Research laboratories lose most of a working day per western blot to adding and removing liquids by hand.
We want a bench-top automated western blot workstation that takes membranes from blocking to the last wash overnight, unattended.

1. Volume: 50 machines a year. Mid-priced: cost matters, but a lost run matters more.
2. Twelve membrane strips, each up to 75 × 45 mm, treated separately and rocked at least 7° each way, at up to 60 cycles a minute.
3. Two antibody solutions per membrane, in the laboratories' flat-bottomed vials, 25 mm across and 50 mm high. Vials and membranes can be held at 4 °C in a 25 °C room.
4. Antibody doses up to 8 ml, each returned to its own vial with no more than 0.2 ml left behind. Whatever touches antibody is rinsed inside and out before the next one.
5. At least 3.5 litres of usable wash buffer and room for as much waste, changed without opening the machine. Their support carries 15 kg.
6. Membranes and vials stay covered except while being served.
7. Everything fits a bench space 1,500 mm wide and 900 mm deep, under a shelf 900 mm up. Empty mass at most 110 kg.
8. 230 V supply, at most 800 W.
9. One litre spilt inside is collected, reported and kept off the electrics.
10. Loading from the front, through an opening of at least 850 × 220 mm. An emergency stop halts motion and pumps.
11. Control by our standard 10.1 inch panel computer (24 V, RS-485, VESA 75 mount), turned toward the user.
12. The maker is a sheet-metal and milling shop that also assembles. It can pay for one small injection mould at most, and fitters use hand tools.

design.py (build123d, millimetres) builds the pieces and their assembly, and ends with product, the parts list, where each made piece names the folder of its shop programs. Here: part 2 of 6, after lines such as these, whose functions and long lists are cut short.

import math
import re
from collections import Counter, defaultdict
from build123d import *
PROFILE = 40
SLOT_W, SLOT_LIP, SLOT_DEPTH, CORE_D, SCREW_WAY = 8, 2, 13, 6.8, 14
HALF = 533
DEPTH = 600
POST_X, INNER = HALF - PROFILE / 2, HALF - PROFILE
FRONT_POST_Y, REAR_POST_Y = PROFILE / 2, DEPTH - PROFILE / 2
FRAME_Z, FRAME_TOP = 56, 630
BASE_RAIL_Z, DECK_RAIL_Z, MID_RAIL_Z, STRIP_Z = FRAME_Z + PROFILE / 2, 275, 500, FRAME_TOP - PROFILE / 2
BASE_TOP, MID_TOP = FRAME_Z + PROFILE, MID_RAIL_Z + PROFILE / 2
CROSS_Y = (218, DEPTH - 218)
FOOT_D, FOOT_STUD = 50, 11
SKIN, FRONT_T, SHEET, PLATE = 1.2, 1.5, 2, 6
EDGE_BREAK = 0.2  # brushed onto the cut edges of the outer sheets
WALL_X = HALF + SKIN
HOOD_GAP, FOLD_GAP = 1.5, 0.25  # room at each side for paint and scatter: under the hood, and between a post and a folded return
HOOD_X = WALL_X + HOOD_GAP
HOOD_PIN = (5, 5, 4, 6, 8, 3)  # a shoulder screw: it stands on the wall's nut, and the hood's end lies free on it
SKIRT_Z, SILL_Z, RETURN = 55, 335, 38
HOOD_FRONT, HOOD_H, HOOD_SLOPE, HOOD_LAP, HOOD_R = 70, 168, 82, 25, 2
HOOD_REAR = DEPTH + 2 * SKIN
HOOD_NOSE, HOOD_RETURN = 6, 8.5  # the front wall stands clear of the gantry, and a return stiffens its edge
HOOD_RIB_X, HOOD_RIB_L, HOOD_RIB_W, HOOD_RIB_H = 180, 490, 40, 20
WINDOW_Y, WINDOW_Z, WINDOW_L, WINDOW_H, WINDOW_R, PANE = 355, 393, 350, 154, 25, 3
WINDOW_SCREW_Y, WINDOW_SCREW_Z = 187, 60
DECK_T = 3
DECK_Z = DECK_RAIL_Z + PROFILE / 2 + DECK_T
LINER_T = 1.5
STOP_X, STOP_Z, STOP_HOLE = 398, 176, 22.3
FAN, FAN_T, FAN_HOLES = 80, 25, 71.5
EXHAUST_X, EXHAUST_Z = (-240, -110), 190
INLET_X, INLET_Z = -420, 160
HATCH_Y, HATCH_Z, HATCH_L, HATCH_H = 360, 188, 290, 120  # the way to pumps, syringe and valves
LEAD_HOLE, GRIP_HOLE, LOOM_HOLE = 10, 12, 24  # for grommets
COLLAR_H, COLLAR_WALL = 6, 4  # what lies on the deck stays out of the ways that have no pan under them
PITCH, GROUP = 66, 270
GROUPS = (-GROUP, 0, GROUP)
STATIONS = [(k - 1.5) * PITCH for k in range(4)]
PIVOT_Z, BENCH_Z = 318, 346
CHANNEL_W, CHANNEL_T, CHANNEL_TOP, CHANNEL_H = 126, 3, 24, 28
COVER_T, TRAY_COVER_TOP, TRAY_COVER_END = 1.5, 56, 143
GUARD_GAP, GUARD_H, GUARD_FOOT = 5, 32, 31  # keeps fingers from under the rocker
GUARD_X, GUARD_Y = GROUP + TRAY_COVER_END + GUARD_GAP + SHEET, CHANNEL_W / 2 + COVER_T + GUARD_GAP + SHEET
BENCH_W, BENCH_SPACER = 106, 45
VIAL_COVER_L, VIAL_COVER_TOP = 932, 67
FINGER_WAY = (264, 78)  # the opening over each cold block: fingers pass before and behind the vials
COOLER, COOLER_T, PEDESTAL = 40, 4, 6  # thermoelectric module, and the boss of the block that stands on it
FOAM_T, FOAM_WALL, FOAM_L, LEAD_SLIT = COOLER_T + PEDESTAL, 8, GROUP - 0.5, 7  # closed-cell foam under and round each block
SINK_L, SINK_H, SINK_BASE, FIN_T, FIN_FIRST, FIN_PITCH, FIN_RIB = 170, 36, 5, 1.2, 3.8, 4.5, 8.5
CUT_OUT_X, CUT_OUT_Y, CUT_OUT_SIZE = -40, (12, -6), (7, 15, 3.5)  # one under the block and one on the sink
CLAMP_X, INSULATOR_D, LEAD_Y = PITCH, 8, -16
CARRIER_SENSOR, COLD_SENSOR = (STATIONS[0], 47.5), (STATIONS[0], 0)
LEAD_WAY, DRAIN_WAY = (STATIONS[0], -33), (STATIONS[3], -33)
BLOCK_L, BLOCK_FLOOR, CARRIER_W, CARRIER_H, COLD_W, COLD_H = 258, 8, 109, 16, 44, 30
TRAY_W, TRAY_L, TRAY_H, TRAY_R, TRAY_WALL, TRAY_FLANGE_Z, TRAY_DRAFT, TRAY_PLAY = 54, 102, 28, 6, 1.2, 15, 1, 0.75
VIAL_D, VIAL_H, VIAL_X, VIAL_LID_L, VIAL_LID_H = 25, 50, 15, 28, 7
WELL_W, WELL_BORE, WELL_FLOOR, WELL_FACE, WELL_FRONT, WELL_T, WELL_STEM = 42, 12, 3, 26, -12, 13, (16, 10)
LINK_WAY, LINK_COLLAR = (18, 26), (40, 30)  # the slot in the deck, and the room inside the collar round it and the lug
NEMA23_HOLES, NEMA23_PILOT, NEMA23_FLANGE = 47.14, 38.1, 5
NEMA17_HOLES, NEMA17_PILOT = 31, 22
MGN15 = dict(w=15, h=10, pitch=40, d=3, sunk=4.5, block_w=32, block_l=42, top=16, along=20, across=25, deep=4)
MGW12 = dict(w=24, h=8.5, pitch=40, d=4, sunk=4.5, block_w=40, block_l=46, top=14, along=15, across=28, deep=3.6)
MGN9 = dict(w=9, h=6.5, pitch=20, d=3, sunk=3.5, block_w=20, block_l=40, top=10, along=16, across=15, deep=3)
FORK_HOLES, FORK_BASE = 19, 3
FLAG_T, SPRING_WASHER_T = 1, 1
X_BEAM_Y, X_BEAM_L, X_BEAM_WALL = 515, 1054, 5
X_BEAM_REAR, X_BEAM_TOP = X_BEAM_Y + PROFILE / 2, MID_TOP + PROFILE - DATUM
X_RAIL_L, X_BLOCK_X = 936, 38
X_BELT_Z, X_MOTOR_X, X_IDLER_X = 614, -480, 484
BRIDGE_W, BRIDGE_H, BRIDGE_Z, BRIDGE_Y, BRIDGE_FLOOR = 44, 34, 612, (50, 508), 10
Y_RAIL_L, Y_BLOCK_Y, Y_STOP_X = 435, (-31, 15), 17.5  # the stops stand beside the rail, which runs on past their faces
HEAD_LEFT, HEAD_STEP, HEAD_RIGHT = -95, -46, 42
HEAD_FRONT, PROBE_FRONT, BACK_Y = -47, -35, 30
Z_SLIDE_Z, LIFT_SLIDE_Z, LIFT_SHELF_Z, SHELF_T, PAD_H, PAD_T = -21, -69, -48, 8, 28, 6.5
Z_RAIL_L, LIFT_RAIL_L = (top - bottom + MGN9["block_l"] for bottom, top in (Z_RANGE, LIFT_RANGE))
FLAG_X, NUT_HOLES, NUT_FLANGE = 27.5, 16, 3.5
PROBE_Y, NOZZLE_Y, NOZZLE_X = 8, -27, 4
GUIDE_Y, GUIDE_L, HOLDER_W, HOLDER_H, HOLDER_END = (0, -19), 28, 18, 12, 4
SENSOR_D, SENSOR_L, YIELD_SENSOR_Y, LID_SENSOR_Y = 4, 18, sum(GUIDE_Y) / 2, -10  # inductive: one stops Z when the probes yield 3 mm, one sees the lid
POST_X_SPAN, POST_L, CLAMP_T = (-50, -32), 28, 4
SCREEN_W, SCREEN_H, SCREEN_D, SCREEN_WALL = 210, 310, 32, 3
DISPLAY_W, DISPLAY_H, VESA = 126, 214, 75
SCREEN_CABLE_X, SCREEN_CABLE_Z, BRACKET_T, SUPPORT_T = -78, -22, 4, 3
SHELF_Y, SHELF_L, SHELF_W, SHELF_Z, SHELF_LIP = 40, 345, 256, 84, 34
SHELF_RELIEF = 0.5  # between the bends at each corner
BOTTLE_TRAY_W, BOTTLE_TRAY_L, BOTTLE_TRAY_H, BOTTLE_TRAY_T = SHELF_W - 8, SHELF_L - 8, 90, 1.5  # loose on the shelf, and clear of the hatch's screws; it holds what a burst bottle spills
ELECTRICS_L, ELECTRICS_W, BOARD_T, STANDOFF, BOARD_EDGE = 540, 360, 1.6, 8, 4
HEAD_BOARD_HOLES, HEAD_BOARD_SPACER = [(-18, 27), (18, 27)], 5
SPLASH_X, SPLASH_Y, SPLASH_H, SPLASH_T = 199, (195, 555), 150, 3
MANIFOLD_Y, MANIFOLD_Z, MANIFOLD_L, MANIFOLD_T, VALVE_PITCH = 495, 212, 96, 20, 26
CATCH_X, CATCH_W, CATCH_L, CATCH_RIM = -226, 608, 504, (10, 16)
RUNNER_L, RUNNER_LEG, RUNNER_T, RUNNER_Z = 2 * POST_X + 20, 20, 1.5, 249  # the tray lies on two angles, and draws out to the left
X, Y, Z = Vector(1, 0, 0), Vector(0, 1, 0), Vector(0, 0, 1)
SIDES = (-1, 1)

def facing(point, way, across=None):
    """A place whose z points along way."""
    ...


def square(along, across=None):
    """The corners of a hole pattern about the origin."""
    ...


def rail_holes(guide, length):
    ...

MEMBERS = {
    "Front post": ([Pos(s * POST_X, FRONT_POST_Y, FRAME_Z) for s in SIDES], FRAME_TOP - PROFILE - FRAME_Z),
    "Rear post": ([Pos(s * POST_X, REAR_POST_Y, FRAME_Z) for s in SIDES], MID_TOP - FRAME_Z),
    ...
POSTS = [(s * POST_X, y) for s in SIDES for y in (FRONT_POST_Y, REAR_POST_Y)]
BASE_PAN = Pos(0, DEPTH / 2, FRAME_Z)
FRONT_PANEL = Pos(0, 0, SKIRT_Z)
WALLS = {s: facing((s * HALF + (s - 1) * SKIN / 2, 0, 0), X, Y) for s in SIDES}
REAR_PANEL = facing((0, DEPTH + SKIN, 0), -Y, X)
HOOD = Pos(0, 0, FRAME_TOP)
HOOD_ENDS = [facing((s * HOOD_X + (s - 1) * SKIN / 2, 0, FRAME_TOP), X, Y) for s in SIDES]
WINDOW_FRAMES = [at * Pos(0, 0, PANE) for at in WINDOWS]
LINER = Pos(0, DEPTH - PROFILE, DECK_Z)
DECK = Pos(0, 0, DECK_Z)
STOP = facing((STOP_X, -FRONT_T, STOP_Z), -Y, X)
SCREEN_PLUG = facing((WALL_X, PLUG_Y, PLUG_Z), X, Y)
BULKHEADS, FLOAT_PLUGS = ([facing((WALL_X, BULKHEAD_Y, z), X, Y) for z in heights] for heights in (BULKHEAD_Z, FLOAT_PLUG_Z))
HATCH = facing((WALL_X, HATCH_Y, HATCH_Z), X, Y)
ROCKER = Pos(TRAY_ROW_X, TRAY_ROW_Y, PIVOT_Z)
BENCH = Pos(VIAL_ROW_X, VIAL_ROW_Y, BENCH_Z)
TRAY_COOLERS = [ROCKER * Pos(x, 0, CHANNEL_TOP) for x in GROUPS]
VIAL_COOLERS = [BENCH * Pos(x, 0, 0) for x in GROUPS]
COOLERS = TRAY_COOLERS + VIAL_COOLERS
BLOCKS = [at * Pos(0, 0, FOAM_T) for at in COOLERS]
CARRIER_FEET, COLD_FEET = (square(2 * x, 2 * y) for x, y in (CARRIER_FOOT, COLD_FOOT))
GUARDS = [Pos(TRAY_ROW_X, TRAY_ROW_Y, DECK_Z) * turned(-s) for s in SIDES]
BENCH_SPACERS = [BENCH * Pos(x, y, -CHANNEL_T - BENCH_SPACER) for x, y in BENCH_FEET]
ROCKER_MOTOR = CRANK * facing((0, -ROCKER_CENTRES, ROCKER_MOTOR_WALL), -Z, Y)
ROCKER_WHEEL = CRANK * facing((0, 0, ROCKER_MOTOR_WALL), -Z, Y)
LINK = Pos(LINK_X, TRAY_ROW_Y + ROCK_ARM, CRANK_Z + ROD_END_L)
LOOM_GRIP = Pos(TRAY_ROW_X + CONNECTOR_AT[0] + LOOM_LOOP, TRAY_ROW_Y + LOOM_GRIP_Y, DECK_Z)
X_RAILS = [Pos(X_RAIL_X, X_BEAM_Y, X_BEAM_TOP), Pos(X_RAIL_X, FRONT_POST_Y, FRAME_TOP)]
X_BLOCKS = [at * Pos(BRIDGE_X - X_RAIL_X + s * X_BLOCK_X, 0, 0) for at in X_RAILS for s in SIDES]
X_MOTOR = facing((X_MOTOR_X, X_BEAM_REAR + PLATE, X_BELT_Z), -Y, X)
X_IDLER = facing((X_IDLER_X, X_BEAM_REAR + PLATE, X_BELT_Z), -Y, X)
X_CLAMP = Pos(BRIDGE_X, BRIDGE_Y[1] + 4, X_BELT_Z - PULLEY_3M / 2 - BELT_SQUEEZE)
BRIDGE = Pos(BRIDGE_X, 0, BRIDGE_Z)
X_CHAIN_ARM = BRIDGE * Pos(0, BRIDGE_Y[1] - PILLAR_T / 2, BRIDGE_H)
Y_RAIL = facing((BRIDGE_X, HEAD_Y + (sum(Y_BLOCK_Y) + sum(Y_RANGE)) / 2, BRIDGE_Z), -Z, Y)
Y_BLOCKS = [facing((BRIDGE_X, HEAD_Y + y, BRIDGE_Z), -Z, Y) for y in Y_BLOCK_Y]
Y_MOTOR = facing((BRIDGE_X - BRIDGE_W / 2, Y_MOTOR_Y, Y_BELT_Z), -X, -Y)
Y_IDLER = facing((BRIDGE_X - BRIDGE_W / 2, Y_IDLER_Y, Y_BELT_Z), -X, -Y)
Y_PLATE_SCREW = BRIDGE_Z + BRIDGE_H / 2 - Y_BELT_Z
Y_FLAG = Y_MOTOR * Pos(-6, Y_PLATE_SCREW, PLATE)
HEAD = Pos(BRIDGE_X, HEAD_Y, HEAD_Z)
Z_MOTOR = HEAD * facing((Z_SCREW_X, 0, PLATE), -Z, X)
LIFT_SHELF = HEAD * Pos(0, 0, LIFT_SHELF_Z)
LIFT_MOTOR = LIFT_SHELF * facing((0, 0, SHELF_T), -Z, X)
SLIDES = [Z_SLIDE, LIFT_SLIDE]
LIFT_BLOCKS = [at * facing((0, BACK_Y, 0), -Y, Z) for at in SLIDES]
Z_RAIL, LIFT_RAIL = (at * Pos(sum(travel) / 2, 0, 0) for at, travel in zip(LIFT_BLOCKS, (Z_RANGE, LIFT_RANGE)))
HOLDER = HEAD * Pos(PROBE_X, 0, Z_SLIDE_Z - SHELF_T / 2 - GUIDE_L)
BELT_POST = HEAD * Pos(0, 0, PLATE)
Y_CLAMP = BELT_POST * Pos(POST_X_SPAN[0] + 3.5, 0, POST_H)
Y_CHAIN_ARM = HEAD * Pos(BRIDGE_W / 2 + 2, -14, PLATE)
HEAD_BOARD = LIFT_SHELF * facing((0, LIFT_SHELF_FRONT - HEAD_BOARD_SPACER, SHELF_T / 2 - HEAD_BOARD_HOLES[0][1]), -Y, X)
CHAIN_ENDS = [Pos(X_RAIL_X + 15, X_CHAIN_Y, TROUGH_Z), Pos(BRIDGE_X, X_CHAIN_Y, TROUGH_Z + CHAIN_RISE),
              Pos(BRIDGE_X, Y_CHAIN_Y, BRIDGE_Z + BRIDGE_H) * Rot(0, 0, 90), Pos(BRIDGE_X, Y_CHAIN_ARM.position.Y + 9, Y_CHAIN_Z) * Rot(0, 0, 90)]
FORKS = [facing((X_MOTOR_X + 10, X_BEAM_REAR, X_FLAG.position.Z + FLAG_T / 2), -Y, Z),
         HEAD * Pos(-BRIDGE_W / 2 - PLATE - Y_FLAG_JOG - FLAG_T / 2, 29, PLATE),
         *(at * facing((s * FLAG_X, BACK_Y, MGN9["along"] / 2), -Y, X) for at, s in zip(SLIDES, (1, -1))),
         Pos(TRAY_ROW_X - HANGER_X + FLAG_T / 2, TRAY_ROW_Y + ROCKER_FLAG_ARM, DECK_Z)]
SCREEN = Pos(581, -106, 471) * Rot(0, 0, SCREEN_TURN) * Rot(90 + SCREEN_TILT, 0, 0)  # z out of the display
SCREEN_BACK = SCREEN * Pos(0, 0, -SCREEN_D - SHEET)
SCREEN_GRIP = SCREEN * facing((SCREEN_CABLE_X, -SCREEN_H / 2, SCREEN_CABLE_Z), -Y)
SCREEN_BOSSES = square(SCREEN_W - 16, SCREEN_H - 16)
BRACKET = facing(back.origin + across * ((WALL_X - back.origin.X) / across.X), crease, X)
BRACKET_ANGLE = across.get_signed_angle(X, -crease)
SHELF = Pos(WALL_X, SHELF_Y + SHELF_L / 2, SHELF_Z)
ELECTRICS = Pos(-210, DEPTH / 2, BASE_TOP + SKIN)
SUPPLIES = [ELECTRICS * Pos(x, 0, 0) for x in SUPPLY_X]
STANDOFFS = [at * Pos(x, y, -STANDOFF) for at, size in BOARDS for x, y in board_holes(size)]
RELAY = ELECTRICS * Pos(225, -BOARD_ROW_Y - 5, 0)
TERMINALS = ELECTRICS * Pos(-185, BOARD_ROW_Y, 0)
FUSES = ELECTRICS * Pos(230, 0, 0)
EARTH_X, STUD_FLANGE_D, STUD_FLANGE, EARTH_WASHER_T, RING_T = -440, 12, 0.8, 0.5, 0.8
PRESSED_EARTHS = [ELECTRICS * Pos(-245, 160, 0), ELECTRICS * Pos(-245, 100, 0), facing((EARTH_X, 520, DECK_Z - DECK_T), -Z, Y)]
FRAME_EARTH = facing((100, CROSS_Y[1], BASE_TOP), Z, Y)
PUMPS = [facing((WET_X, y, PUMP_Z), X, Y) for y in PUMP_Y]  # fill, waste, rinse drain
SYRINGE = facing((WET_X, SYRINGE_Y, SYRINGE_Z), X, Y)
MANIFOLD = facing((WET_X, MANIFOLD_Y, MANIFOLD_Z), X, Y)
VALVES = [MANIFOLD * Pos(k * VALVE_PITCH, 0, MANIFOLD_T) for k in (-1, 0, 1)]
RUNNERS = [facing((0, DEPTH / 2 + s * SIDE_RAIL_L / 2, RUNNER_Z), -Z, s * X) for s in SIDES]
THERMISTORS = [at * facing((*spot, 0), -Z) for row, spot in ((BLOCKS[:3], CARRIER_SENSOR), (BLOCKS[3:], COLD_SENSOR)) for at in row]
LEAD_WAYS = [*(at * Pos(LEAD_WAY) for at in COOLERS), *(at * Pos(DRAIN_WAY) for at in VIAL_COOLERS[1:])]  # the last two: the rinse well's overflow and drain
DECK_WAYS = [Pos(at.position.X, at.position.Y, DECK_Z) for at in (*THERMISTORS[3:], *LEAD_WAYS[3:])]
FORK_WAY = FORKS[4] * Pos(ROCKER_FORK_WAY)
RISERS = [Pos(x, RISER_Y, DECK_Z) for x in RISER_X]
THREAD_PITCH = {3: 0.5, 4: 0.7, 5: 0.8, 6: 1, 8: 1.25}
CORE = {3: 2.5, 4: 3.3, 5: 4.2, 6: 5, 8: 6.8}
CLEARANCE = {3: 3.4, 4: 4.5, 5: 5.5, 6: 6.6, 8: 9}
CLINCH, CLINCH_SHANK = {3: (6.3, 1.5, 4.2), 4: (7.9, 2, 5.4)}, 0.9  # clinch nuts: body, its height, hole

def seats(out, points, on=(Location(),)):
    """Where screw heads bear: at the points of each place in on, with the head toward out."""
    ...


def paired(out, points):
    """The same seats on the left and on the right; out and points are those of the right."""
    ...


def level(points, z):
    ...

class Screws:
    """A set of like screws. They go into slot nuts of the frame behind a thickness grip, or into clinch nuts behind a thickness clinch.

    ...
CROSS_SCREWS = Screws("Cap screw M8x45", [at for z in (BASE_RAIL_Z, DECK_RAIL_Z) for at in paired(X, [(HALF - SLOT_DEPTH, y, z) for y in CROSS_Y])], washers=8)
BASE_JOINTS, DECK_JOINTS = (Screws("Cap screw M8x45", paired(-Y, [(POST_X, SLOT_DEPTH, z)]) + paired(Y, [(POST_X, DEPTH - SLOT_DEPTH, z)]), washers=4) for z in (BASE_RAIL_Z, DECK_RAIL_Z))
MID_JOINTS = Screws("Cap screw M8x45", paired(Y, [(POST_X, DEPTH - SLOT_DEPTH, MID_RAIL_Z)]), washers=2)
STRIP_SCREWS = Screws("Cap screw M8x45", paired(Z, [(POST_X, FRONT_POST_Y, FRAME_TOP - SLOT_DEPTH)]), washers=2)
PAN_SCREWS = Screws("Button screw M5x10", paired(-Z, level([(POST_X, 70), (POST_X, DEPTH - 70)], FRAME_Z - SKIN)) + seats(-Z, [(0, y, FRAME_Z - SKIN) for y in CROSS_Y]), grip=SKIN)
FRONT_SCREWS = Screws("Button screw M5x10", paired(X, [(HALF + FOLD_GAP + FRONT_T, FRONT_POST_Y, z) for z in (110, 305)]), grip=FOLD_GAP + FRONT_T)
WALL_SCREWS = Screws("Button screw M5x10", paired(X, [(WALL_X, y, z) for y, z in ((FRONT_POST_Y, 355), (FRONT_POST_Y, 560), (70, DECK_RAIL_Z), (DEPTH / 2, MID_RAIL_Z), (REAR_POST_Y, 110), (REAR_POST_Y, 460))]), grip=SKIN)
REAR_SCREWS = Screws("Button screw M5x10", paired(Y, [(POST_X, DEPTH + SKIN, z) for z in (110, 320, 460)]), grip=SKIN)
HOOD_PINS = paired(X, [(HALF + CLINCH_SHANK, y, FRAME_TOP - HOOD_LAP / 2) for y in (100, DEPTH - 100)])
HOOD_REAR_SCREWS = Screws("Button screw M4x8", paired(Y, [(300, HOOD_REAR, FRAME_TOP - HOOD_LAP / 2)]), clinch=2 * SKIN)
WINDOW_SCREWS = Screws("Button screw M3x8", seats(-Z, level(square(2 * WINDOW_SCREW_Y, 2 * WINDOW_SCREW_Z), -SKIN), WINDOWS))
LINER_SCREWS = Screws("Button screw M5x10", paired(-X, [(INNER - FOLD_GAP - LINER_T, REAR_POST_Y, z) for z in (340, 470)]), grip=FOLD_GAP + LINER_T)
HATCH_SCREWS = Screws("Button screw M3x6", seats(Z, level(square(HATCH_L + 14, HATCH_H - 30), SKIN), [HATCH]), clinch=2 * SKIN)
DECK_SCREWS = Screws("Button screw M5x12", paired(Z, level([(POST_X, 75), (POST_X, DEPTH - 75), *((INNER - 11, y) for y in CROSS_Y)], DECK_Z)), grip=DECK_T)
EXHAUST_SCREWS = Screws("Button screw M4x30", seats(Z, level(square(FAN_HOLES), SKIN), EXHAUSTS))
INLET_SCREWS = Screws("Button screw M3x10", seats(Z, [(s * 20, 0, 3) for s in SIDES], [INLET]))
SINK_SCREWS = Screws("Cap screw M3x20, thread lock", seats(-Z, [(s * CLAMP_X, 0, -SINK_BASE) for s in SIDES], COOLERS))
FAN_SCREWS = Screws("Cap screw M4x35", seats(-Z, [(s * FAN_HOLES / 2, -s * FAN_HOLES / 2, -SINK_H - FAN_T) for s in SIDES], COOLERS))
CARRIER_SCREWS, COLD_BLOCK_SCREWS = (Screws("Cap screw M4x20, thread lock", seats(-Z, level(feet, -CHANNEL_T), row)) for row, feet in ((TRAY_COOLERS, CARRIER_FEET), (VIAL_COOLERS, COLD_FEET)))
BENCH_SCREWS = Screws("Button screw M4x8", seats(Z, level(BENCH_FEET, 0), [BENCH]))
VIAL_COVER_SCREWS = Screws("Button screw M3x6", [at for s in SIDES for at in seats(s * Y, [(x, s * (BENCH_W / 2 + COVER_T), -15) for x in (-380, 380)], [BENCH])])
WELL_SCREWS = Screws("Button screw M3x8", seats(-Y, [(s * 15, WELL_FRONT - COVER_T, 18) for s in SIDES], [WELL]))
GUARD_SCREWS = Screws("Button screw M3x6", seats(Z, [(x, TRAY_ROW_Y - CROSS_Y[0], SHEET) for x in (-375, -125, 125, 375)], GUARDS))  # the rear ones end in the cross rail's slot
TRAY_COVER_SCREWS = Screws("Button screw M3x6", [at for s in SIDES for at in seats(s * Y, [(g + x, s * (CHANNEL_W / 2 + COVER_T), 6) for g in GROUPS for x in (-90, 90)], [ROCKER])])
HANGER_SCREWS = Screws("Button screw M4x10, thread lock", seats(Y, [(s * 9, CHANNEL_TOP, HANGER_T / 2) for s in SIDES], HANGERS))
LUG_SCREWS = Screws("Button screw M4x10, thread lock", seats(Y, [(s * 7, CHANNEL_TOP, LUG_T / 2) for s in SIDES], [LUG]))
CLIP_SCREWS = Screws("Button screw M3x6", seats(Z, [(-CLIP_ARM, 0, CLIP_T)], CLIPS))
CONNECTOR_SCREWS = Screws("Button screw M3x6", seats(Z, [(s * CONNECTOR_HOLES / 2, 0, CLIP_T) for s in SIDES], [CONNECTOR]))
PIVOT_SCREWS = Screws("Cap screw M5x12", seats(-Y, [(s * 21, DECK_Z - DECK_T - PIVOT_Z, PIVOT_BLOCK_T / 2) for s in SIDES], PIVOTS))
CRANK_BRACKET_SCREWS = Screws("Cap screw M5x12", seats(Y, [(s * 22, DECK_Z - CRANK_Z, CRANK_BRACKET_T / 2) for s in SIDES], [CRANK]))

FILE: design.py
# X axis and bridge
X_BEAM_SCREWS = Screws("Cap screw M5x12", paired(Z, [(POST_X, X_BEAM_Y + s * 10, MID_TOP + X_BEAM_WALL) for s in SIDES]), grip=X_BEAM_WALL)
X_RAIL_SEATS = [(x, 0, MGN15["h"] - MGN15["sunk"]) for x in rail_holes(MGN15, X_RAIL_L) if round(abs(x) / MGN15["pitch"] - 0.5) % 2]
REAR_RAIL_SCREWS = Screws("Cap screw M3x10", seats(Z, X_RAIL_SEATS, X_RAILS[:1]))
FRONT_RAIL_SCREWS = Screws("Cap screw M3x12", seats(Z, X_RAIL_SEATS, X_RAILS[1:]), grip=X_RAIL_SEATS[0][2])
X_PLATE_SCREWS = Screws("Cap screw M5x12", seats(-Z, [(s * 14, MID_TOP + PROFILE / 2 - X_BELT_Z, 0) for s in SIDES], [X_MOTOR, X_IDLER]))
X_MOTOR_SCREWS = Screws("Cap screw M4x10, thread lock", seats(-Z, level(square(NEMA23_HOLES), -NEMA23_FLANGE), [X_MOTOR]))
X_IDLER_L, Y_IDLER_L = 21.5, 15.5
X_IDLER_SCREW = Screws("Cap screw M5x30, thread lock", [X_IDLER * Pos(0, 0, PLATE + X_IDLER_L)])
BEAM_COVER_SCREWS = Screws("Button screw M3x6", paired(-Y, [(x, X_BEAM_Y - PROFILE / 2 - SKIN, MID_TOP + 10) for x in (253, 506)]))
TROUGH_SCREWS = Screws("Button screw M4x8", seats(Y, [(x, X_BEAM_REAR + SHEET, MID_TOP + PROFILE / 2) for x in (-400, 0, 400)]))
X_BLOCK_SEATS = seats(Z, level(square(MGN15["along"], MGN15["across"]), MGN15["top"] + PLATE), X_BLOCKS)
X_FLAG_SCREWS = Screws("Cap screw M3x10, thread lock", [at * Pos(0, 0, FLAG_T) for at in X_BLOCK_SEATS[:2]])
X_BLOCK_SCREWS = Screws("Cap screw M3x10", X_BLOCK_SEATS[2:], washers=14)
X_CLAMP_SCREWS = Screws("Cap screw M3x10, thread lock", seats(Z, [(s * 14, 0, CLAMP_T) for s in SIDES], [X_CLAMP]))
BRIDGE_REAR_SCREWS = Screws("Cap screw M5x45", seats(Z, [(s * 10, 0, SHEET) for s in SIDES], [X_CHAIN_ARM]))
BRIDGE_FRONT_SCREWS = Screws("Cap screw M5x16", seats(Z, [(s * 12, BRIDGE_Y[0] + 12, BRIDGE_H + PLATE) for s in SIDES], [BRIDGE]))
Y_RAIL_SCREWS = Screws("Cap screw M4x10", seats(Z, [(x, 0, MGW12["h"] - MGW12["sunk"]) for x in rail_holes(MGW12, Y_RAIL_L)[::2]], [Y_RAIL]))
Y_MOTOR_SCREWS = Screws("Cap screw M3x10, thread lock", seats(Z, level(square(NEMA17_HOLES), PLATE), [Y_MOTOR]))
Y_MOTOR_PLATE_SCREWS = Screws("Button screw M4x12", seats(Z, [(s * 8, 0, FLAG_T) for s in SIDES], [Y_FLAG]))
Y_IDLER_PLATE_SCREWS = Screws("Button screw M4x12", seats(Z, [(x, Y_PLATE_SCREW, PLATE) for x in (-6, -24)], [Y_IDLER]))
Y_IDLER_SCREW = Screws("Cap screw M3x25, thread lock", [Y_IDLER * Pos(0, 0, PLATE + Y_IDLER_L)])
CHAIN_SCREWS = [Screws("Button screw M3x6", seats(Z, [(0, s * 8, 2) for s in SIDES], [at]), clinch=clinch) for at, clinch in zip(CHAIN_ENDS, (2 + SHEET, 2 + SHEET, None, 2 + SHEET))]
FORK_SCREWS = [Screws("Button screw M3x6", seats(Z, [(s * FORK_HOLES / 2, 0, FORK_BASE) for s in SIDES], [at])) for at in FORKS]
# Set screws of the X, rocker and Y motor pulleys, and of the crank's pulley
SET_SCREWS = Screws("Set screw M3x4, thread lock", [*seats(X, [(7.5, 0, 5.5)], [X_MOTOR, ROCKER_MOTOR]), *seats(X, [(6, 0, 6.5)], [Y_MOTOR]), *seats(X, [(7.5, 0, 31)], [ROCKER_WHEEL])])

# Head
Y_BLOCK_SCREWS = Screws("Cap screw M3x10", seats(Z, level(square(MGW12["along"], MGW12["across"]), MGW12["top"] + PLATE), Y_BLOCKS), washers=8)
BACK_PLATE_SCREWS = Screws("Cap screw M3x12", seats(Z, [(x, BACK_Y + PLATE / 2, PLATE) for x in (-84, -58, 31)], [HEAD]))
Z_MOTOR_SCREWS = Screws("Cap screw M3x10, thread lock", seats(Z, level(square(NEMA17_HOLES), PLATE), [Z_MOTOR]))
LIFT_MOTOR_SCREWS = Screws("Cap screw M3x12, thread lock", seats(Z, level(square(NEMA17_HOLES), SHELF_T), [LIFT_MOTOR]))
LIFT_SHELF_SCREWS = Screws("Button screw M3x12", seats(Y, [(s * 9, BACK_Y + PLATE, SHELF_T / 2) for s in SIDES], [LIFT_SHELF]))
LIFT_RAIL_SCREWS = Screws("Cap screw M3x8", [*seats(Z, [(x, 0, MGN9["h"] - MGN9["sunk"]) for x in rail_holes(MGN9, Z_RAIL_L)[::2]], [Z_RAIL]),
                                             *seats(Z, [(x, 0, MGN9["h"] - MGN9["sunk"]) for x in rail_holes(MGN9, LIFT_RAIL_L)], [LIFT_RAIL])])
Z_PAD_SCREWS, LIFT_PAD_SCREWS = (Screws("Button screw M3x10, thread lock", seats(Z, [(u, v, MGN9["top"] + PAD_T + FLAG_T * (u > 0)) for u, v in square(MGN9["along"], MGN9["across"])], [at]), washers=2) for at in LIFT_BLOCKS)
Z_NUT_SCREWS, LIFT_NUT_SCREWS = (Screws("Cap screw M3x10, thread lock", seats(Z, [(0, s * NUT_HOLES / 2, SHELF_T / 2 + NUT_FLANGE) for s in SIDES], [at])) for at in SLIDES)
PROBE_SCREW = Screws("Set screw M3x8", seats(X, [(HOLDER_W / 2, PROBE_Y, HOLDER_H / 2)], [HOLDER]))
NOZZLE_SCREWS = Screws("Set screw M3x4", [HOLDER * facing((s * HOLDER_W / 2, NOZZLE_Y, HOLDER_H / 2), s * X) for s in SIDES])
TARGET_SCREW = Screws("Button screw M3x6", [HOLDER * Pos(0, YIELD_SENSOR_Y, HOLDER_H)])  # what the yield sensor sees
GUIDES = [HOLDER * facing((0, y, GUIDE_L), -Z) for y in GUIDE_Y]
POST_SCREWS = Screws("Cap screw M3x12, thread lock", seats(-Z, [(-38, s * 9, -PLATE) for s in SIDES], [BELT_POST]))
Y_CLAMP_SCREWS = Screws("Cap screw M3x10, thread lock", seats(Z, [(0, s * 8, CLAMP_T) for s in SIDES], [Y_CLAMP]))
Y_CHAIN_ARM_SCREWS = Screws("Button screw M3x6", seats(Z, [(11, s * 8, SHEET) for s in SIDES], [Y_CHAIN_ARM]))
HEAD_BOARD_SCREWS = Screws("Button screw M3x6", seats(Z, level(HEAD_BOARD_HOLES, BOARD_T), [HEAD_BOARD]))
PROBE_COVER_SCREWS, LIFTER_COVER_SCREWS = (Screws("Button screw M3x6", seats(s * X, [(x, BACK_Y + PLATE / 2, z) for z in (-25, -125)], [HEAD])) for s, x in zip(SIDES, (HEAD_LEFT, HEAD_RIGHT)))

# Screen, shelf, electrics and fluidics
VESA_SCREWS = Screws("Cap screw M4x12", seats(-Z, level(square(VESA), -BRACKET_T), [SCREEN_BACK]))
SCREEN_SCREWS = Screws("Button screw M3x6", seats(-Z, level(SCREEN_BOSSES, 0), [SCREEN_BACK]))
BRACKET_SCREWS = Screws("Cap screw M6x12", seats(X, [(WALL_X + BRACKET_T, FRONT_POST_Y, z) for z in (410, 470)]), grip=SKIN + BRACKET_T)
SHELF_SCREWS = Screws("Cap screw M6x12", seats(X, [(SUPPORT_T, y, BASE_RAIL_Z - SHELF_Z) for y in (-152, -60, 60, 152)], [SHELF]), grip=SKIN + SUPPORT_T)
ELECTRICS_SCREWS = Screws("Button screw M5x10", seats(Z, level(square(ELECTRICS_L - 24, CROSS_Y[1] - CROSS_Y[0]), 0), [ELECTRICS]), grip=SKIN)
SUPPLY_SCREWS = Screws("Button screw M4x6", seats(-Z, level(square(150, 50), -SKIN), SUPPLIES))
BOARD_SCREWS = Screws("Button screw M3x6", [at * Pos(0, 0, STANDOFF + BOARD_T) for at in STANDOFFS])
RELAY_SCREWS = Screws("Button screw M4x6", seats(-Z, [(0, s * 20, -SKIN) for s in SIDES], [RELAY]))
TERMINAL_SCREWS = Screws("Button screw M4x6", seats(-Z, [(s * 35, 0, -SKIN) for s in SIDES], [TERMINALS]))
FUSE_SCREWS = Screws("Button screw M4x6", seats(-Z, [(0, s * 45, -SKIN) for s in SIDES], [FUSES]))
FRAME_EARTH_SCREW = Screws("Cap screw M6x12", [FRAME_EARTH * Pos(0, 0, EARTH_WASHER_T + RING_T)], grip=EARTH_WASHER_T + RING_T)
RUNNER_SCREWS = Screws("Button screw M5x10", seats(Y, [(s * POST_X, RUNNER_T, RUNNER_LEG / 2) for s in SIDES], RUNNERS), grip=RUNNER_T)
CATCH_STOP = (CATCH_X + CATCH_W / 2 + 3, RUNNER_LEG / 2 + 2)  # the tray is pushed in against two screws' heads
CATCH_STOPS = Screws("Button screw M3x6", [at * facing((s * CATCH_STOP[0], CATCH_STOP[1]), -Z) for at, s in zip(RUNNERS, SIDES)])
CATCH_STOP_NUTS = [at * facing((0, 0, -RUNNER_T), -Z) for at in CATCH_STOPS.places]
SPLASH_SCREWS = Screws("Button screw M5x10", seats(Z, [(SPLASH_X - 16, y, BASE_TOP + SPLASH_T) for y in CROSS_Y]), grip=SPLASH_T)
PUMP_SCREWS = Screws("Button screw M3x8", seats(Z, [(s * 27, 0, 3) for s in SIDES], PUMPS), clinch=3 + SPLASH_T)
SYRINGE_SCREWS = Screws("Button screw M4x8, thread lock", seats(-Z, level(square(200, 28), -SPLASH_T), [SYRINGE]))
MANIFOLD_SCREWS = Screws("Cap screw M4x25, thread lock", seats(Z, [(s * 41, -8, MANIFOLD_T) for s in SIDES], [MANIFOLD]), clinch=MANIFOLD_T + SPLASH_T)
VALVE_SCREWS = Screws("Cap screw M3x10", seats(Z, [(s * 8, s * 9.5, 4) for s in SIDES], VALVES))

# ---------------------------------------------------------------- features

CUT = Mode.SUBTRACT
UP = (Align.CENTER, Align.CENTER, Align.MIN)
ALONG = {"x": Plane.YZ, "y": Plane.XZ, "z": Plane.XY}


def both(size):
    return (-size / 2, size / 2)


def block(x, y, z, mode=Mode.ADD):
    """A box between limits."""
    with Locations((min(x), min(y), min(z))):
        Box(abs(x[1] - x[0]), abs(y[1] - y[0]), abs(z[1] - z[0]), align=Align.MIN, mode=mode)


def rod(d, z, at=((0, 0),), mode=Mode.ADD):
    """Cylinders between two heights, along z of each point or place."""
    with Locations(*at), Locations((0, 0, z[0])):
        Cylinder(d / 2, z[1] - z[0], align=UP, mode=mode)


def prism(outline, span, axis="z", mode=Mode.ADD):
    """A sketch extruded between two coordinates of an axis."""
    way = dict(x=X, y=Y, z=Z)[axis]
    extrude(Pos(way * span[0]) * (ALONG[axis] * outline), span[1] - span[0], dir=way, mode=mode)


def rounded(width, height, radius, at=((0, 0),)):
    with BuildSketch() as sketch, Locations(*at):
        RectangleRounded(width, height, radius)
    return sketch.sketch


def slots(length, width, at, turn=0):
    with BuildSketch() as sketch, Locations(*at):
        SlotOverall(length, width, rotation=turn)
    return sketch.sketch


def outline(corners, radius=0):
    """A polygon with round corners; a corner's third number is its own radius."""
    face = Face(Wire.make_polygon([c[:2] for c in corners]))
    for x, y, r in ((*c, radius)[:3] for c in corners):
        if r:
            face = face.fillet_2d(r, [face.vertices().sort_by_distance((x, y, 0))[0]])
    return face if face.normal_at().Z > 0 else -face


def hexagon(across_flats):
    with BuildSketch() as sketch:
        RegularPolygon(across_flats / 2, 6, major_radius=False)
    return sketch.sketch


def fold(axis, corners, t, span, radius=None):
    """Sheet folded along an axis: one of its faces runs through the corners, and the metal lies to their left."""
    points, radius = [Vector(c) for c in corners], radius or t
    ways = [(b - a).normalized() for a, b in zip(points, points[1:])]
    near, far = [], []
    for p, a, b in zip(points, [ways[0], *ways], [*ways, ways[-1]]):
        q, turn = p + Z.cross(a + b) * (t / (1 + a.dot(b))), a.cross(b).Z
        near.append((p.X, p.Y, (radius + t * (turn > 0)) * (abs(turn) > 1e-6)))
        far.append((q.X, q.Y, (radius + t * (turn < 0)) * (abs(turn) > 1e-6)))
    prism(outline(near + far[::-1]), span, axis)


def pan(length, width, height, t, z=0, flare=0, relief=0):
    """A floor at z with four sides folded up (down, if height is negative), open at the corners, where relief parts their bends; they lean out by flare degrees."""
    out = abs(height) * math.tan(math.radians(flare))
    for axis, size, span in (("x", width, length), ("y", length, width)):
        corners = [(-size / 2 - out, z + height), (-size / 2, z), (size / 2, z), (size / 2 + out, z + height)]
        fold(axis, corners if height > 0 else corners[::-1], t, both(span - 4 * t - 2 * relief))


def break_edges(sheet, t, size, along=None):
    """Chamfers the cut edges of both faces of a sheet, or those along one axis; round holes stay square. Size 0 leaves the blank as it is cut."""
    if size:
        skin = Counter(edge for face in sheet.faces() if 2 * face.area > t * sum(edge.length for edge in face.edges()) for edge in face.edges())
        cut_edges = ShapeList(edge for edge, faces in skin.items() if faces == 1 and not edge.is_closed)
        chamfer(cut_edges.filter_by(along) if along else cut_edges, size)


def within(place, places):
    return [place.inverse() * at for at in places]


def spots(place, places):
    return [(at.position.X, at.position.Y) for at in within(place, places)]


def clear(place, *sets):
    """Clearance holes for these screws, in the piece that stands at place."""
    for screws in sets:
        rod(CLEARANCE[screws.d], (-screws.length, 0), within(place, screws.places), CUT)


def clinch(place, *sets):
    """Holes for the clinch nuts of these screws."""
    for screws in sets:
        rod(CLINCH[screws.d][2], (-screws.length, 0), within(place, screws.places), CUT)


def thread(d, depth, places):
    """Tapped holes down from these places, drilled three pitches deeper."""
    rod(d, (-depth, 0), places, CUT)
    rod(CORE[d], (-depth - math.ceil(3 * THREAD_PITCH[d]), 0), places, CUT)


def tap(place, *sets, past=2):
    """Tapped holes for these screws, which run on past their tips."""
    for screws in sets:
        thread(screws.d, screws.length + past, within(place, screws.places))


# ---------------------------------------------------------------- frame


def profile_section():
    """Slotted profile 40 x 40, slot 8."""
    half, core = PROFILE / 2, PROFILE / 2 - SLOT_DEPTH
    side = [(SLOT_W / 2, half + 1), (SLOT_W / 2, half - SLOT_LIP), (10.3, half - SLOT_LIP), (10.3, core + 4.4), (5.9, core)]
    with BuildSketch() as section:
        RectangleRounded(PROFILE, PROFILE, 2)
        with PolarLocations(0, 4):
            Polygon(*side[::-1], *((-x, y) for x, y in side), align=None, mode=CUT)
        with GridLocations(30.2, 30.2, 2, 2):
            Rectangle(6.6, 6.6, mode=CUT)
        Circle(CORE_D / 2, mode=CUT)
    return section.sketch


def make_member(name, passing=(), tapped=(), foot=False):
    places, length = MEMBERS[name]
    with BuildPart() as member:
        extrude(profile_section(), length)
        for screws in passing:
            rod(SCREW_WAY, (0, SLOT_DEPTH), within(places[0], screws.seats), CUT)
        clear(places[0], *passing)
        tap(places[0], *tapped)
        if foot:
            rod(8, (0, FOOT_STUD + 3), mode=CUT)
    return member.part


def make_front_post():
    return make_member("Front post", (BASE_JOINTS, DECK_JOINTS), (STRIP_SCREWS,), foot=True)


def make_rear_post():
    return make_member("Rear post", (BASE_JOINTS, DECK_JOINTS, MID_JOINTS), foot=True)


def make_front_strip():
    return make_member("Front strip", (STRIP_SCREWS,))


def make_lower_side_rail():
    return make_member("Lower side rail", (CROSS_SCREWS,), (BASE_JOINTS,))


def make_upper_side_rail():
    return make_member("Upper side rail", tapped=(MID_JOINTS,))


def make_cross_rail():
    return make_member("Cross rail", tapped=(CROSS_SCREWS,))


# ---------------------------------------------------------------- skins


def make_base_pan(edge=EDGE_BREAK):
    with BuildPart() as base:
        prism(rounded(2 * HALF, DEPTH, 2), (-SKIN, 0))
        for s in SIDES:
            block(both(2 * INNER), (s * (DEPTH / 2 - 5), s * DEPTH / 2), (-SKIN, 0), CUT)
        fold("x", [(-DEPTH / 2, 25), (-DEPTH / 2, -SKIN), (DEPTH / 2, -SKIN), (DEPTH / 2, 25)], SKIN, both(2 * INNER - 4))
        rod(CLEARANCE[8], (-SKIN, 0), [(x, y - DEPTH / 2) for x, y in POSTS], CUT)
        clear(BASE_PAN, PAN_SCREWS)
        prism(slots(90, 6, [(-420 + 20 * k, -210) for k in range(24)], 90), (-SKIN, 0), mode=CUT)  # lets out the coolers' air
        break_edges(base, SKIN, edge)
    return base.part


def make_front_panel(edge=EDGE_BREAK):
    height, half = SILL_Z - SKIRT_Z, HALF + FOLD_GAP + FRONT_T
    with BuildPart() as panel:
        fold("z", [(-half, RETURN), (-half, -FRONT_T), (half, -FRONT_T), (half, RETURN)], FRONT_T, (0, height))
        block(both(2 * INNER + 2), (-FRONT_T, 0), (height - 5, height), CUT)
        fold("x", [(20, height), (-FRONT_T, height), (-FRONT_T, height - 20)], FRONT_T, both(2 * INNER - 2))
        rod(STOP_HOLE, (-FRONT_T, 0), within(FRONT_PANEL, [STOP]), CUT)
        clear(FRONT_PANEL, FRONT_SCREWS)
        break_edges(panel, FRONT_T, edge)
    return panel.part


def make_wall(side, edge):
    place, notch = WALLS[side], (RETURN + 1, SILL_Z + 1)
    with BuildPart() as wall:
        extrude(outline([(notch[0], SKIRT_Z), (DEPTH, SKIRT_Z), (DEPTH, FRAME_TOP), (0, FRAME_TOP), (0, notch[1]), notch], 1), SKIN)
        extrude(rounded(WINDOW_L, WINDOW_H, WINDOW_R, [(WINDOW_Y, WINDOW_Z)]), SKIN, mode=CUT)
        clear(place, WALL_SCREWS, WINDOW_SCREWS, BRACKET_SCREWS, SHELF_SCREWS)
        clinch(place, HATCH_SCREWS)
        rod(CLINCH[4][2], both(4 * SKIN), within(place, HOOD_PINS), CUT)
        for d, places in ((16, [SCREEN_PLUG]), (8.2, BULKHEADS + FLOAT_PLUGS)):
            rod(d, (-SKIN, 0), within(place, places), CUT)
        if side > 0:
            extrude(rounded(HATCH_L, HATCH_H, 8, [(HATCH_Y, HATCH_Z)]), SKIN, mode=CUT)
        break_edges(wall, SKIN, edge)
    return wall.part


def make_left_wall(edge=EDGE_BREAK):
    return make_wall(-1, edge)


def make_right_wall(edge=EDGE_BREAK):
    return make_wall(1, edge)


def make_service_hatch(edge=EDGE_BREAK):
    with BuildPart() as hatch:
        extrude(rounded(HATCH_L + 28, HATCH_H + 16, 6), SKIN)
        clear(HATCH, HATCH_SCREWS)
        break_edges(hatch, SKIN, edge)
    return hatch.part


def make_rear_panel(edge=EDGE_BREAK):
    grille = [(round(math.sqrt(37 ** 2 - y ** 2)) * 2, y) for y in range(-32, 33, 8)]
    with BuildPart() as panel:
        extrude(rounded(2 * WALL_X, FRAME_TOP - SKIRT_Z, 2, [(0, (FRAME_TOP + SKIRT_Z) / 2)]), SKIN)
        for length, y in grille:
            extrude(slots(length, 5, [(x, EXHAUST_Z + y) for x in EXHAUST_X]), SKIN, mode=CUT)
        extrude(rounded(29, 49, 0.6, [(INLET_X, INLET_Z)]), SKIN, mode=CUT)
        clear(REAR_PANEL, REAR_SCREWS, EXHAUST_SCREWS, INLET_SCREWS)
        clinch(REAR_PANEL, HOOD_REAR_SCREWS)
        break_edges(panel, SKIN, edge)
    return panel.part


HOOD_CORNERS = [(HOOD_REAR, -HOOD_LAP), (HOOD_REAR, HOOD_H), (HOOD_SLOPE, HOOD_H), (-HOOD_NOSE, HOOD_FRONT), (-HOOD_NOSE, 0), (HOOD_RETURN - HOOD_NOSE, 0)]


def make_hood(edge=EDGE_BREAK):
    with BuildPart() as hood:
        fold("x", HOOD_CORNERS, SKIN, both(2 * HOOD_X), HOOD_R)
        clear(HOOD, HOOD_REAR_SCREWS)
        break_edges(hood, SKIN, edge, Axis.X)  # its ends are welded
    return hood.part


def make_hood_rib():
    half = HOOD_RIB_W / 2
    with BuildPart() as rib:
        fold("y", [(half, -HOOD_RIB_H), (half, 0), (-half, 0), (-half, -HOOD_RIB_H)], SKIN, both(HOOD_RIB_L))
    return rib.part

def make_hood_end(edge=EDGE_BREAK):
    with BuildPart() as end:
        extrude(outline([*HOOD_CORNERS[:-1], (0, 0, 1), (0, -HOOD_LAP)], HOOD_R + SKIN), SKIN)
        extrude(slots(10, HOOD_PIN[0] + 0.5, spots(HOOD_ENDS[0], HOOD_PINS[:2])), SKIN, mode=CUT)
        break_edges(end, SKIN, edge)
    return end.part


def make_window():
    with BuildPart() as window:
        extrude(rounded(2 * WINDOW_SCREW_Y + 20, WINDOW_H + 16, 4), PANE)
        rod(6.5, (0, PANE), square(2 * WINDOW_SCREW_Y, 2 * WINDOW_SCREW_Z), CUT)  # room for the acrylic to grow
    return window.part


def make_window_frame():
    with BuildPart() as frame:
        extrude(rounded(2 * WINDOW_SCREW_Y + 20, WINDOW_H + 16, 4), PANE)
        extrude(rounded(WINDOW_L - 30, WINDOW_H - 6, WINDOW_R), PANE, mode=CUT)
        tap(WINDOW_FRAMES[0], WINDOW_SCREWS)
    return frame.part


def make_liner():
    half = INNER - FOLD_GAP
    with BuildPart() as liner:
        fold("z", [(-half, 34), (-half, 0), (half, 0), (half, 34)], LINER_T, (0, MID_TOP - DECK_Z))
        clear(LINER, LINER_SCREWS)
    return liner.part


def make_deck():
    with BuildPart() as deck:
        block(both(2 * HALF - 1), (PROFILE + 1, DEPTH - PROFILE - 1), (-DECK_T, 0))
        fold("x", [(DEPTH - 1, -25), (DEPTH - 1, 0), (2, 0), (2, -25)], DECK_T, both(2 * INNER - 2))
        prism(rounded(FAN + 4, FAN + 20, 5, spots(DECK, TRAY_COOLERS)), (-DECK_T, 0), mode=CUT)
        prism(rounded(FAN + 10, FAN + 4, 3, spots(DECK, VIAL_COOLERS)), (-DECK_T, 0), mode=CUT)
        prism(rounded(*LINK_WAY, 4, spots(DECK, [LINK])), (-DECK_T, 0), mode=CUT)
        rod(LOOM_HOLE, (-DECK_T, 0), spots(DECK, RISERS), CUT)
        rod(LEAD_HOLE, (-DECK_T, 0), spots(DECK, [*DECK_WAYS, FORK_WAY]), CUT)
        rod(GRIP_HOLE, (-DECK_T, 0), spots(DECK, [LOOM_GRIP]), CUT)
        clear(DECK, DECK_SCREWS, PIVOT_SCREWS, CRANK_BRACKET_SCREWS)
        rod(CLINCH[4][2], (-DECK_T, 0), spots(DECK, BENCH_SPACERS), CUT)
        rod(4, (-DECK_T, 0), spots(DECK, PRESSED_EARTHS[2:]), CUT)
        tap(DECK, FORK_SCREWS[4], GUARD_SCREWS)
    return deck.part


def make_link_collar():
    with BuildPart() as collar:
        extrude(rounded(*(size + 2 * COLLAR_WALL for size in LINK_COLLAR), 2 + COLLAR_WALL), COLLAR_H)
        extrude(rounded(*LINK_COLLAR, 2), COLLAR_H, mode=CUT)
    return collar.part


def make_shelf(edge=EDGE_BREAK):
    with BuildPart() as shelf:
        pan(SHELF_W, SHELF_L, SHELF_LIP, SHEET, relief=SHELF_RELIEF)
        break_edges(shelf, SHEET, edge)
    return shelf.part


def make_shelf_support(edge=EDGE_BREAK):
    height, half = SHELF_Z - SKIRT_Z, SHELF_L / 2 - 2 * SHEET
    with BuildPart() as support:
        fold("z", [(SHELF_W - 6, half), (0, half), (0, -half), (SHELF_W - 6, -half)], SUPPORT_T, (-height, 0))
        prism(outline([(14, -height), (SHELF_W - 6, -height), (SHELF_W - 6, -5)]), both(SHELF_L), "y", CUT)
        clear(SHELF, SHELF_SCREWS)
        break_edges(support, SUPPORT_T, edge)
    return support.part


def make_bottle_tray():
    """Folded, with its corners welded tight."""
    with BuildPart() as tray:
        for wall, mode in ((0, Mode.ADD), (BOTTLE_TRAY_T, CUT)):
            with BuildPart(mode=mode) as body:
                block(both(BOTTLE_TRAY_W - 2 * wall), both(BOTTLE_TRAY_L - 2 * wall), (wall, BOTTLE_TRAY_H + wall))
                fillet(body.faces().sort_by(Axis.Z)[0].edges(), 2 * BOTTLE_TRAY_T - wall)
        chamfer(tray.faces().sort_by(Axis.Z)[-1].edges(), EDGE_BREAK)
    return tray.part


# ---------------------------------------------------------------- screen


def make_screen_housing():
    with BuildPart() as housing:
        prism(rounded(SCREEN_W, SCREEN_H, 4), (-SCREEN_D, 0))
        chamfer(housing.faces().sort_by(Axis.Z)[-1].edges(), 2)
        prism(rounded(SCREEN_W - 35, SCREEN_H - 32, 4), (0, 2))
        chamfer(housing.faces().sort_by(Axis.Z)[-1].edges(), 1)
        prism(rounded(SCREEN_W - 2 * SCREEN_WALL, SCREEN_H - 2 * SCREEN_WALL, 1), (-SCREEN_D, -SCREEN_WALL), mode=CUT)
        prism(rounded(DISPLAY_W, DISPLAY_H, 1), (-SCREEN_WALL, 2), mode=CUT)
        rod(12, (-SCREEN_D, -SCREEN_WALL), SCREEN_BOSSES)
        rod(4, (-SCREEN_D, -SCREEN_D + 7), SCREEN_BOSSES, CUT)
        rod(GRIP_HOLE, (-SCREEN_WALL, 0), within(SCREEN, [SCREEN_GRIP]), CUT)
    return housing.part


def make_screen_back(edge=EDGE_BREAK):
    with BuildPart() as plate:
        extrude(rounded(SCREEN_W, SCREEN_H, 4), SHEET)
        extrude(slots(30, 4, [(-48 + 12 * k, s * 95) for k in range(9) for s in SIDES], 90), SHEET, mode=CUT)
        clear(SCREEN_BACK, VESA_SCREWS)
        rod(4.2, (0, SHEET), SCREEN_BOSSES, CUT)  # wide, as the printed housing's bosses stray
        break_edges(plate, SHEET, edge)
    return plate.part


def make_screen_bracket():
    arm = Vector(115, 0).rotate(Axis.Z, BRACKET_ANGLE)
    with BuildPart() as bracket:
        fold("z", [(0, 105), (0, 0), (arm.X, arm.Y)], BRACKET_T, both(110))
        clear(BRACKET, VESA_SCREWS, BRACKET_SCREWS)
    return bracket.part


# ---------------------------------------------------------------- coolers, trays and vials


def sink_section(stock=0):
    """Two ribs take the fan's screws; the gap in the middle takes the clamp screws. The face for the module is milled off the stock."""
    with BuildSketch() as section:
        with Locations((0, stock)):
            Rectangle(FAN, SINK_BASE + stock, align=(Align.CENTER, Align.MAX))
        for width, places in ((FIN_RIB, [FAN_HOLES / 2]), (FIN_T, [FIN_FIRST + k * FIN_PITCH for k in range(6)])):
            with Locations(*((s * y, 0) for y in places for s in SIDES)):
                Rectangle(width, SINK_H, align=(Align.CENTER, Align.MAX))
    return section.sketch


def make_heat_sink():
    with BuildPart() as sink:
        prism(sink_section(), both(SINK_L), "x")
        clear(COOLERS[0], SINK_SCREWS)
        tap(COOLERS[0], FAN_SCREWS)
    return sink.part


def foam_layer(width):
    extrude(rounded(FOAM_L, width + 2 * FOAM_WALL, 3), FOAM_T)


def make_block_pad(width=COLD_W, holes=(*COLD_FEET, COLD_SENSOR), ways=(LEAD_WAY, DRAIN_WAY)):
    """Fills the gap between a block and its sink and beam."""
    knee = LEAD_WAY[0] + LEAD_Y - LEAD_WAY[1]
    with BuildPart() as pad:
        foam_layer(width)
        extrude(rounded(COOLER + 0.4, COOLER + 0.4, 0.3), FOAM_T, mode=CUT)
        extrude(rounded(CUT_OUT_SIZE[0] + 4, COOLER, 1, [(CUT_OUT_X, 0)]), FOAM_T, mode=CUT)
        extrude(slots(LEAD_SLIT - knee, LEAD_SLIT, [(knee / 2, LEAD_Y)]), FOAM_T, mode=CUT)
        extrude(slots(math.dist((knee, LEAD_Y), LEAD_WAY) + LEAD_SLIT, LEAD_SLIT, [((knee + LEAD_WAY[0]) / 2, (LEAD_Y + LEAD_WAY[1]) / 2)], 45), FOAM_T, mode=CUT)
        rod(INSULATOR_D, (0, FOAM_T), [*holes, *((s * CLAMP_X, 0) for s in SIDES)], CUT)
        rod(LEAD_HOLE + 5, (0, FOAM_T), ways, CUT)
    return pad.part


def make_carrier_pad():
    heads = [spot for at in TRAY_COOLERS for spot in spots(at, HANGER_SCREWS.places + LUG_SCREWS.places) if abs(spot[0]) < GROUP / 2]
    return make_block_pad(CARRIER_W, [*CARRIER_FEET, CARRIER_SENSOR, *heads], [LEAD_WAY])


def cooled_block(width, height, cooler, screws):
    """A block on a boss the size of the module."""
    extrude(rounded(BLOCK_L, width, 3), height)
    prism(rounded(COOLER, COOLER, 1), (-PEDESTAL, 0))
    tap(BLOCKS[cooler], SINK_SCREWS, screws)
    thread(4, 6, within(BLOCKS[cooler], [THERMISTORS[cooler]]))


def make_tray_carrier():
    with BuildPart() as carrier:
        cooled_block(CARRIER_W, CARRIER_H, 0, CARRIER_SCREWS)
        for x in STATIONS:
            prism(Pos(x, 0) * tray_outline(0, TRAY_PLAY), (BLOCK_FLOOR, CARRIER_H), mode=CUT)
    return carrier.part


VIAL_SPOTS = [(x + s * VIAL_X, 0) for x in STATIONS for s in SIDES]


def make_cold_block():
    with BuildPart() as cold:
        cooled_block(COLD_W, COLD_H, 3, COLD_BLOCK_SCREWS)
        rod(VIAL_D + 0.5, (BLOCK_FLOOR, COLD_H), VIAL_SPOTS, CUT)
    return cold.part


def make_jacket(width=COLD_W):
    with BuildPart() as jacket:
        foam_layer(width)
        extrude(rounded(BLOCK_L, width, 3), FOAM_T, mode=CUT)
    return jacket.part


def make_tray_jacket():
    return make_jacket(CARRIER_W)


def make_vial_collar():
    with BuildPart() as collar:
        foam_layer(COLD_W)
        rod(VIAL_D + 0.5, (0, FOAM_T), VIAL_SPOTS, CUT)
    return collar.part


def channel(width, top, coolers, place, sensor):
    """The folded beam that carries a row of coolers."""
    fold("x", [(width / 2, top - CHANNEL_H), (width / 2, top), (-width / 2, top), (-width / 2, top - CHANNEL_H)], CHANNEL_T, both(3 * GROUP))
    prism(rounded(SINK_L + 2, FAN + 2, 1, spots(place, coolers)), (top - CHANNEL_T, top), mode=CUT)
    rod(11, (top - CHANNEL_T, top), [(g + sensor[0], sensor[1]) for g in GROUPS], CUT)
    rod(LEAD_HOLE, (top - CHANNEL_T, top), [(g + LEAD_WAY[0], LEAD_WAY[1]) for g in GROUPS], CUT)


def make_rocker_channel():
    with BuildPart() as beam:
        channel(CHANNEL_W, CHANNEL_TOP, TRAY_COOLERS, ROCKER, CARRIER_SENSOR)
        clear(ROCKER, CARRIER_SCREWS, HANGER_SCREWS, LUG_SCREWS)
        tap(ROCKER, TRAY_COVER_SCREWS, CLIP_SCREWS, CONNECTOR_SCREWS)
    return beam.part


def make_cooler_bench():
    with BuildPart() as beam:
        channel(BENCH_W, 0, VIAL_COOLERS, BENCH, COLD_SENSOR)
        rod(LEAD_HOLE, (-CHANNEL_T, 0), spots(BENCH, LEAD_WAYS[-2:]), CUT)
        clear(BENCH, COLD_BLOCK_SCREWS, BENCH_SCREWS)
        tap(BENCH, VIAL_COVER_SCREWS)
    return beam.part


def make_tray_cover(closed=False):
    half, top, start = CHANNEL_W / 2 + COVER_T, TRAY_COVER_TOP, -GROUP / 2 + 0.25
    with BuildPart() as cover:
        fold("x", [(half, -2), (half, top), (-half, top), (-half, -2)], COVER_T, (start, TRAY_COVER_END - 2 * COVER_T if closed else -start))
        if closed:
            fold("y", [(TRAY_COVER_END, -2), (TRAY_COVER_END, top), (TRAY_COVER_END - 10, top)], COVER_T, both(2 * half - 4 * COVER_T))
        prism(rounded(TRAY_W + 3, TRAY_L + 3, TRAY_R + 1, [(x, 0) for x in STATIONS]), (top - COVER_T, top), mode=CUT)
        clear(ROCKER, TRAY_COVER_SCREWS)
    return cover.part


def make_tray_end_cover():
    return make_tray_cover(closed=True)


def make_rocker_guard():
    with BuildPart() as guard:
        fold("z", [(-GUARD_X, -0.5), (-GUARD_X, -GUARD_Y), (GUARD_X, -GUARD_Y), (GUARD_X, -0.5)], SHEET, (3 * SHEET, GUARD_H))
        fold("x", [(-GUARD_Y - GUARD_FOOT, 0), (SHEET - GUARD_Y, 0), (SHEET - GUARD_Y, GUARD_H)], SHEET, both(2 * GUARD_X - 40))
        # For the coolers' air, and for a key to the covers' screws
        prism(slots(20, 6, [(15 * k, 19) for k in range(-25, 26)], 90), (-GUARD_Y, SHEET - GUARD_Y), "y", CUT)
        clear(GUARDS[0], GUARD_SCREWS)
    return guard.part


def make_vial_cover():
    top, well_x = VIAL_COVER_TOP, STATIONS[1]
    with BuildPart() as cover:
        pan(VIAL_COVER_L, BENCH_W + 2 * COVER_T, DECK_Z + 2 - BENCH_Z - top, COVER_T, top)
        prism(rounded(*FINGER_WAY, 4, [(x, 0) for x in GROUPS]), (top - COVER_T, top), mode=CUT)
        block((well_x - WELL_W / 2 - 0.5, well_x + WELL_W / 2 + 0.5), (-BENCH_W, 0), (WELL_FACE + 0.5, top), CUT)
        prism(rounded(VIAL_COVER_L - 32, 44, 2, [(0, DECK_Z - BENCH_Z)]), (BENCH_W / 2, BENCH_W), "y", CUT)  # lets in the coolers' air
        clear(BENCH, VIAL_COVER_SCREWS, WELL_SCREWS)
    return cover.part
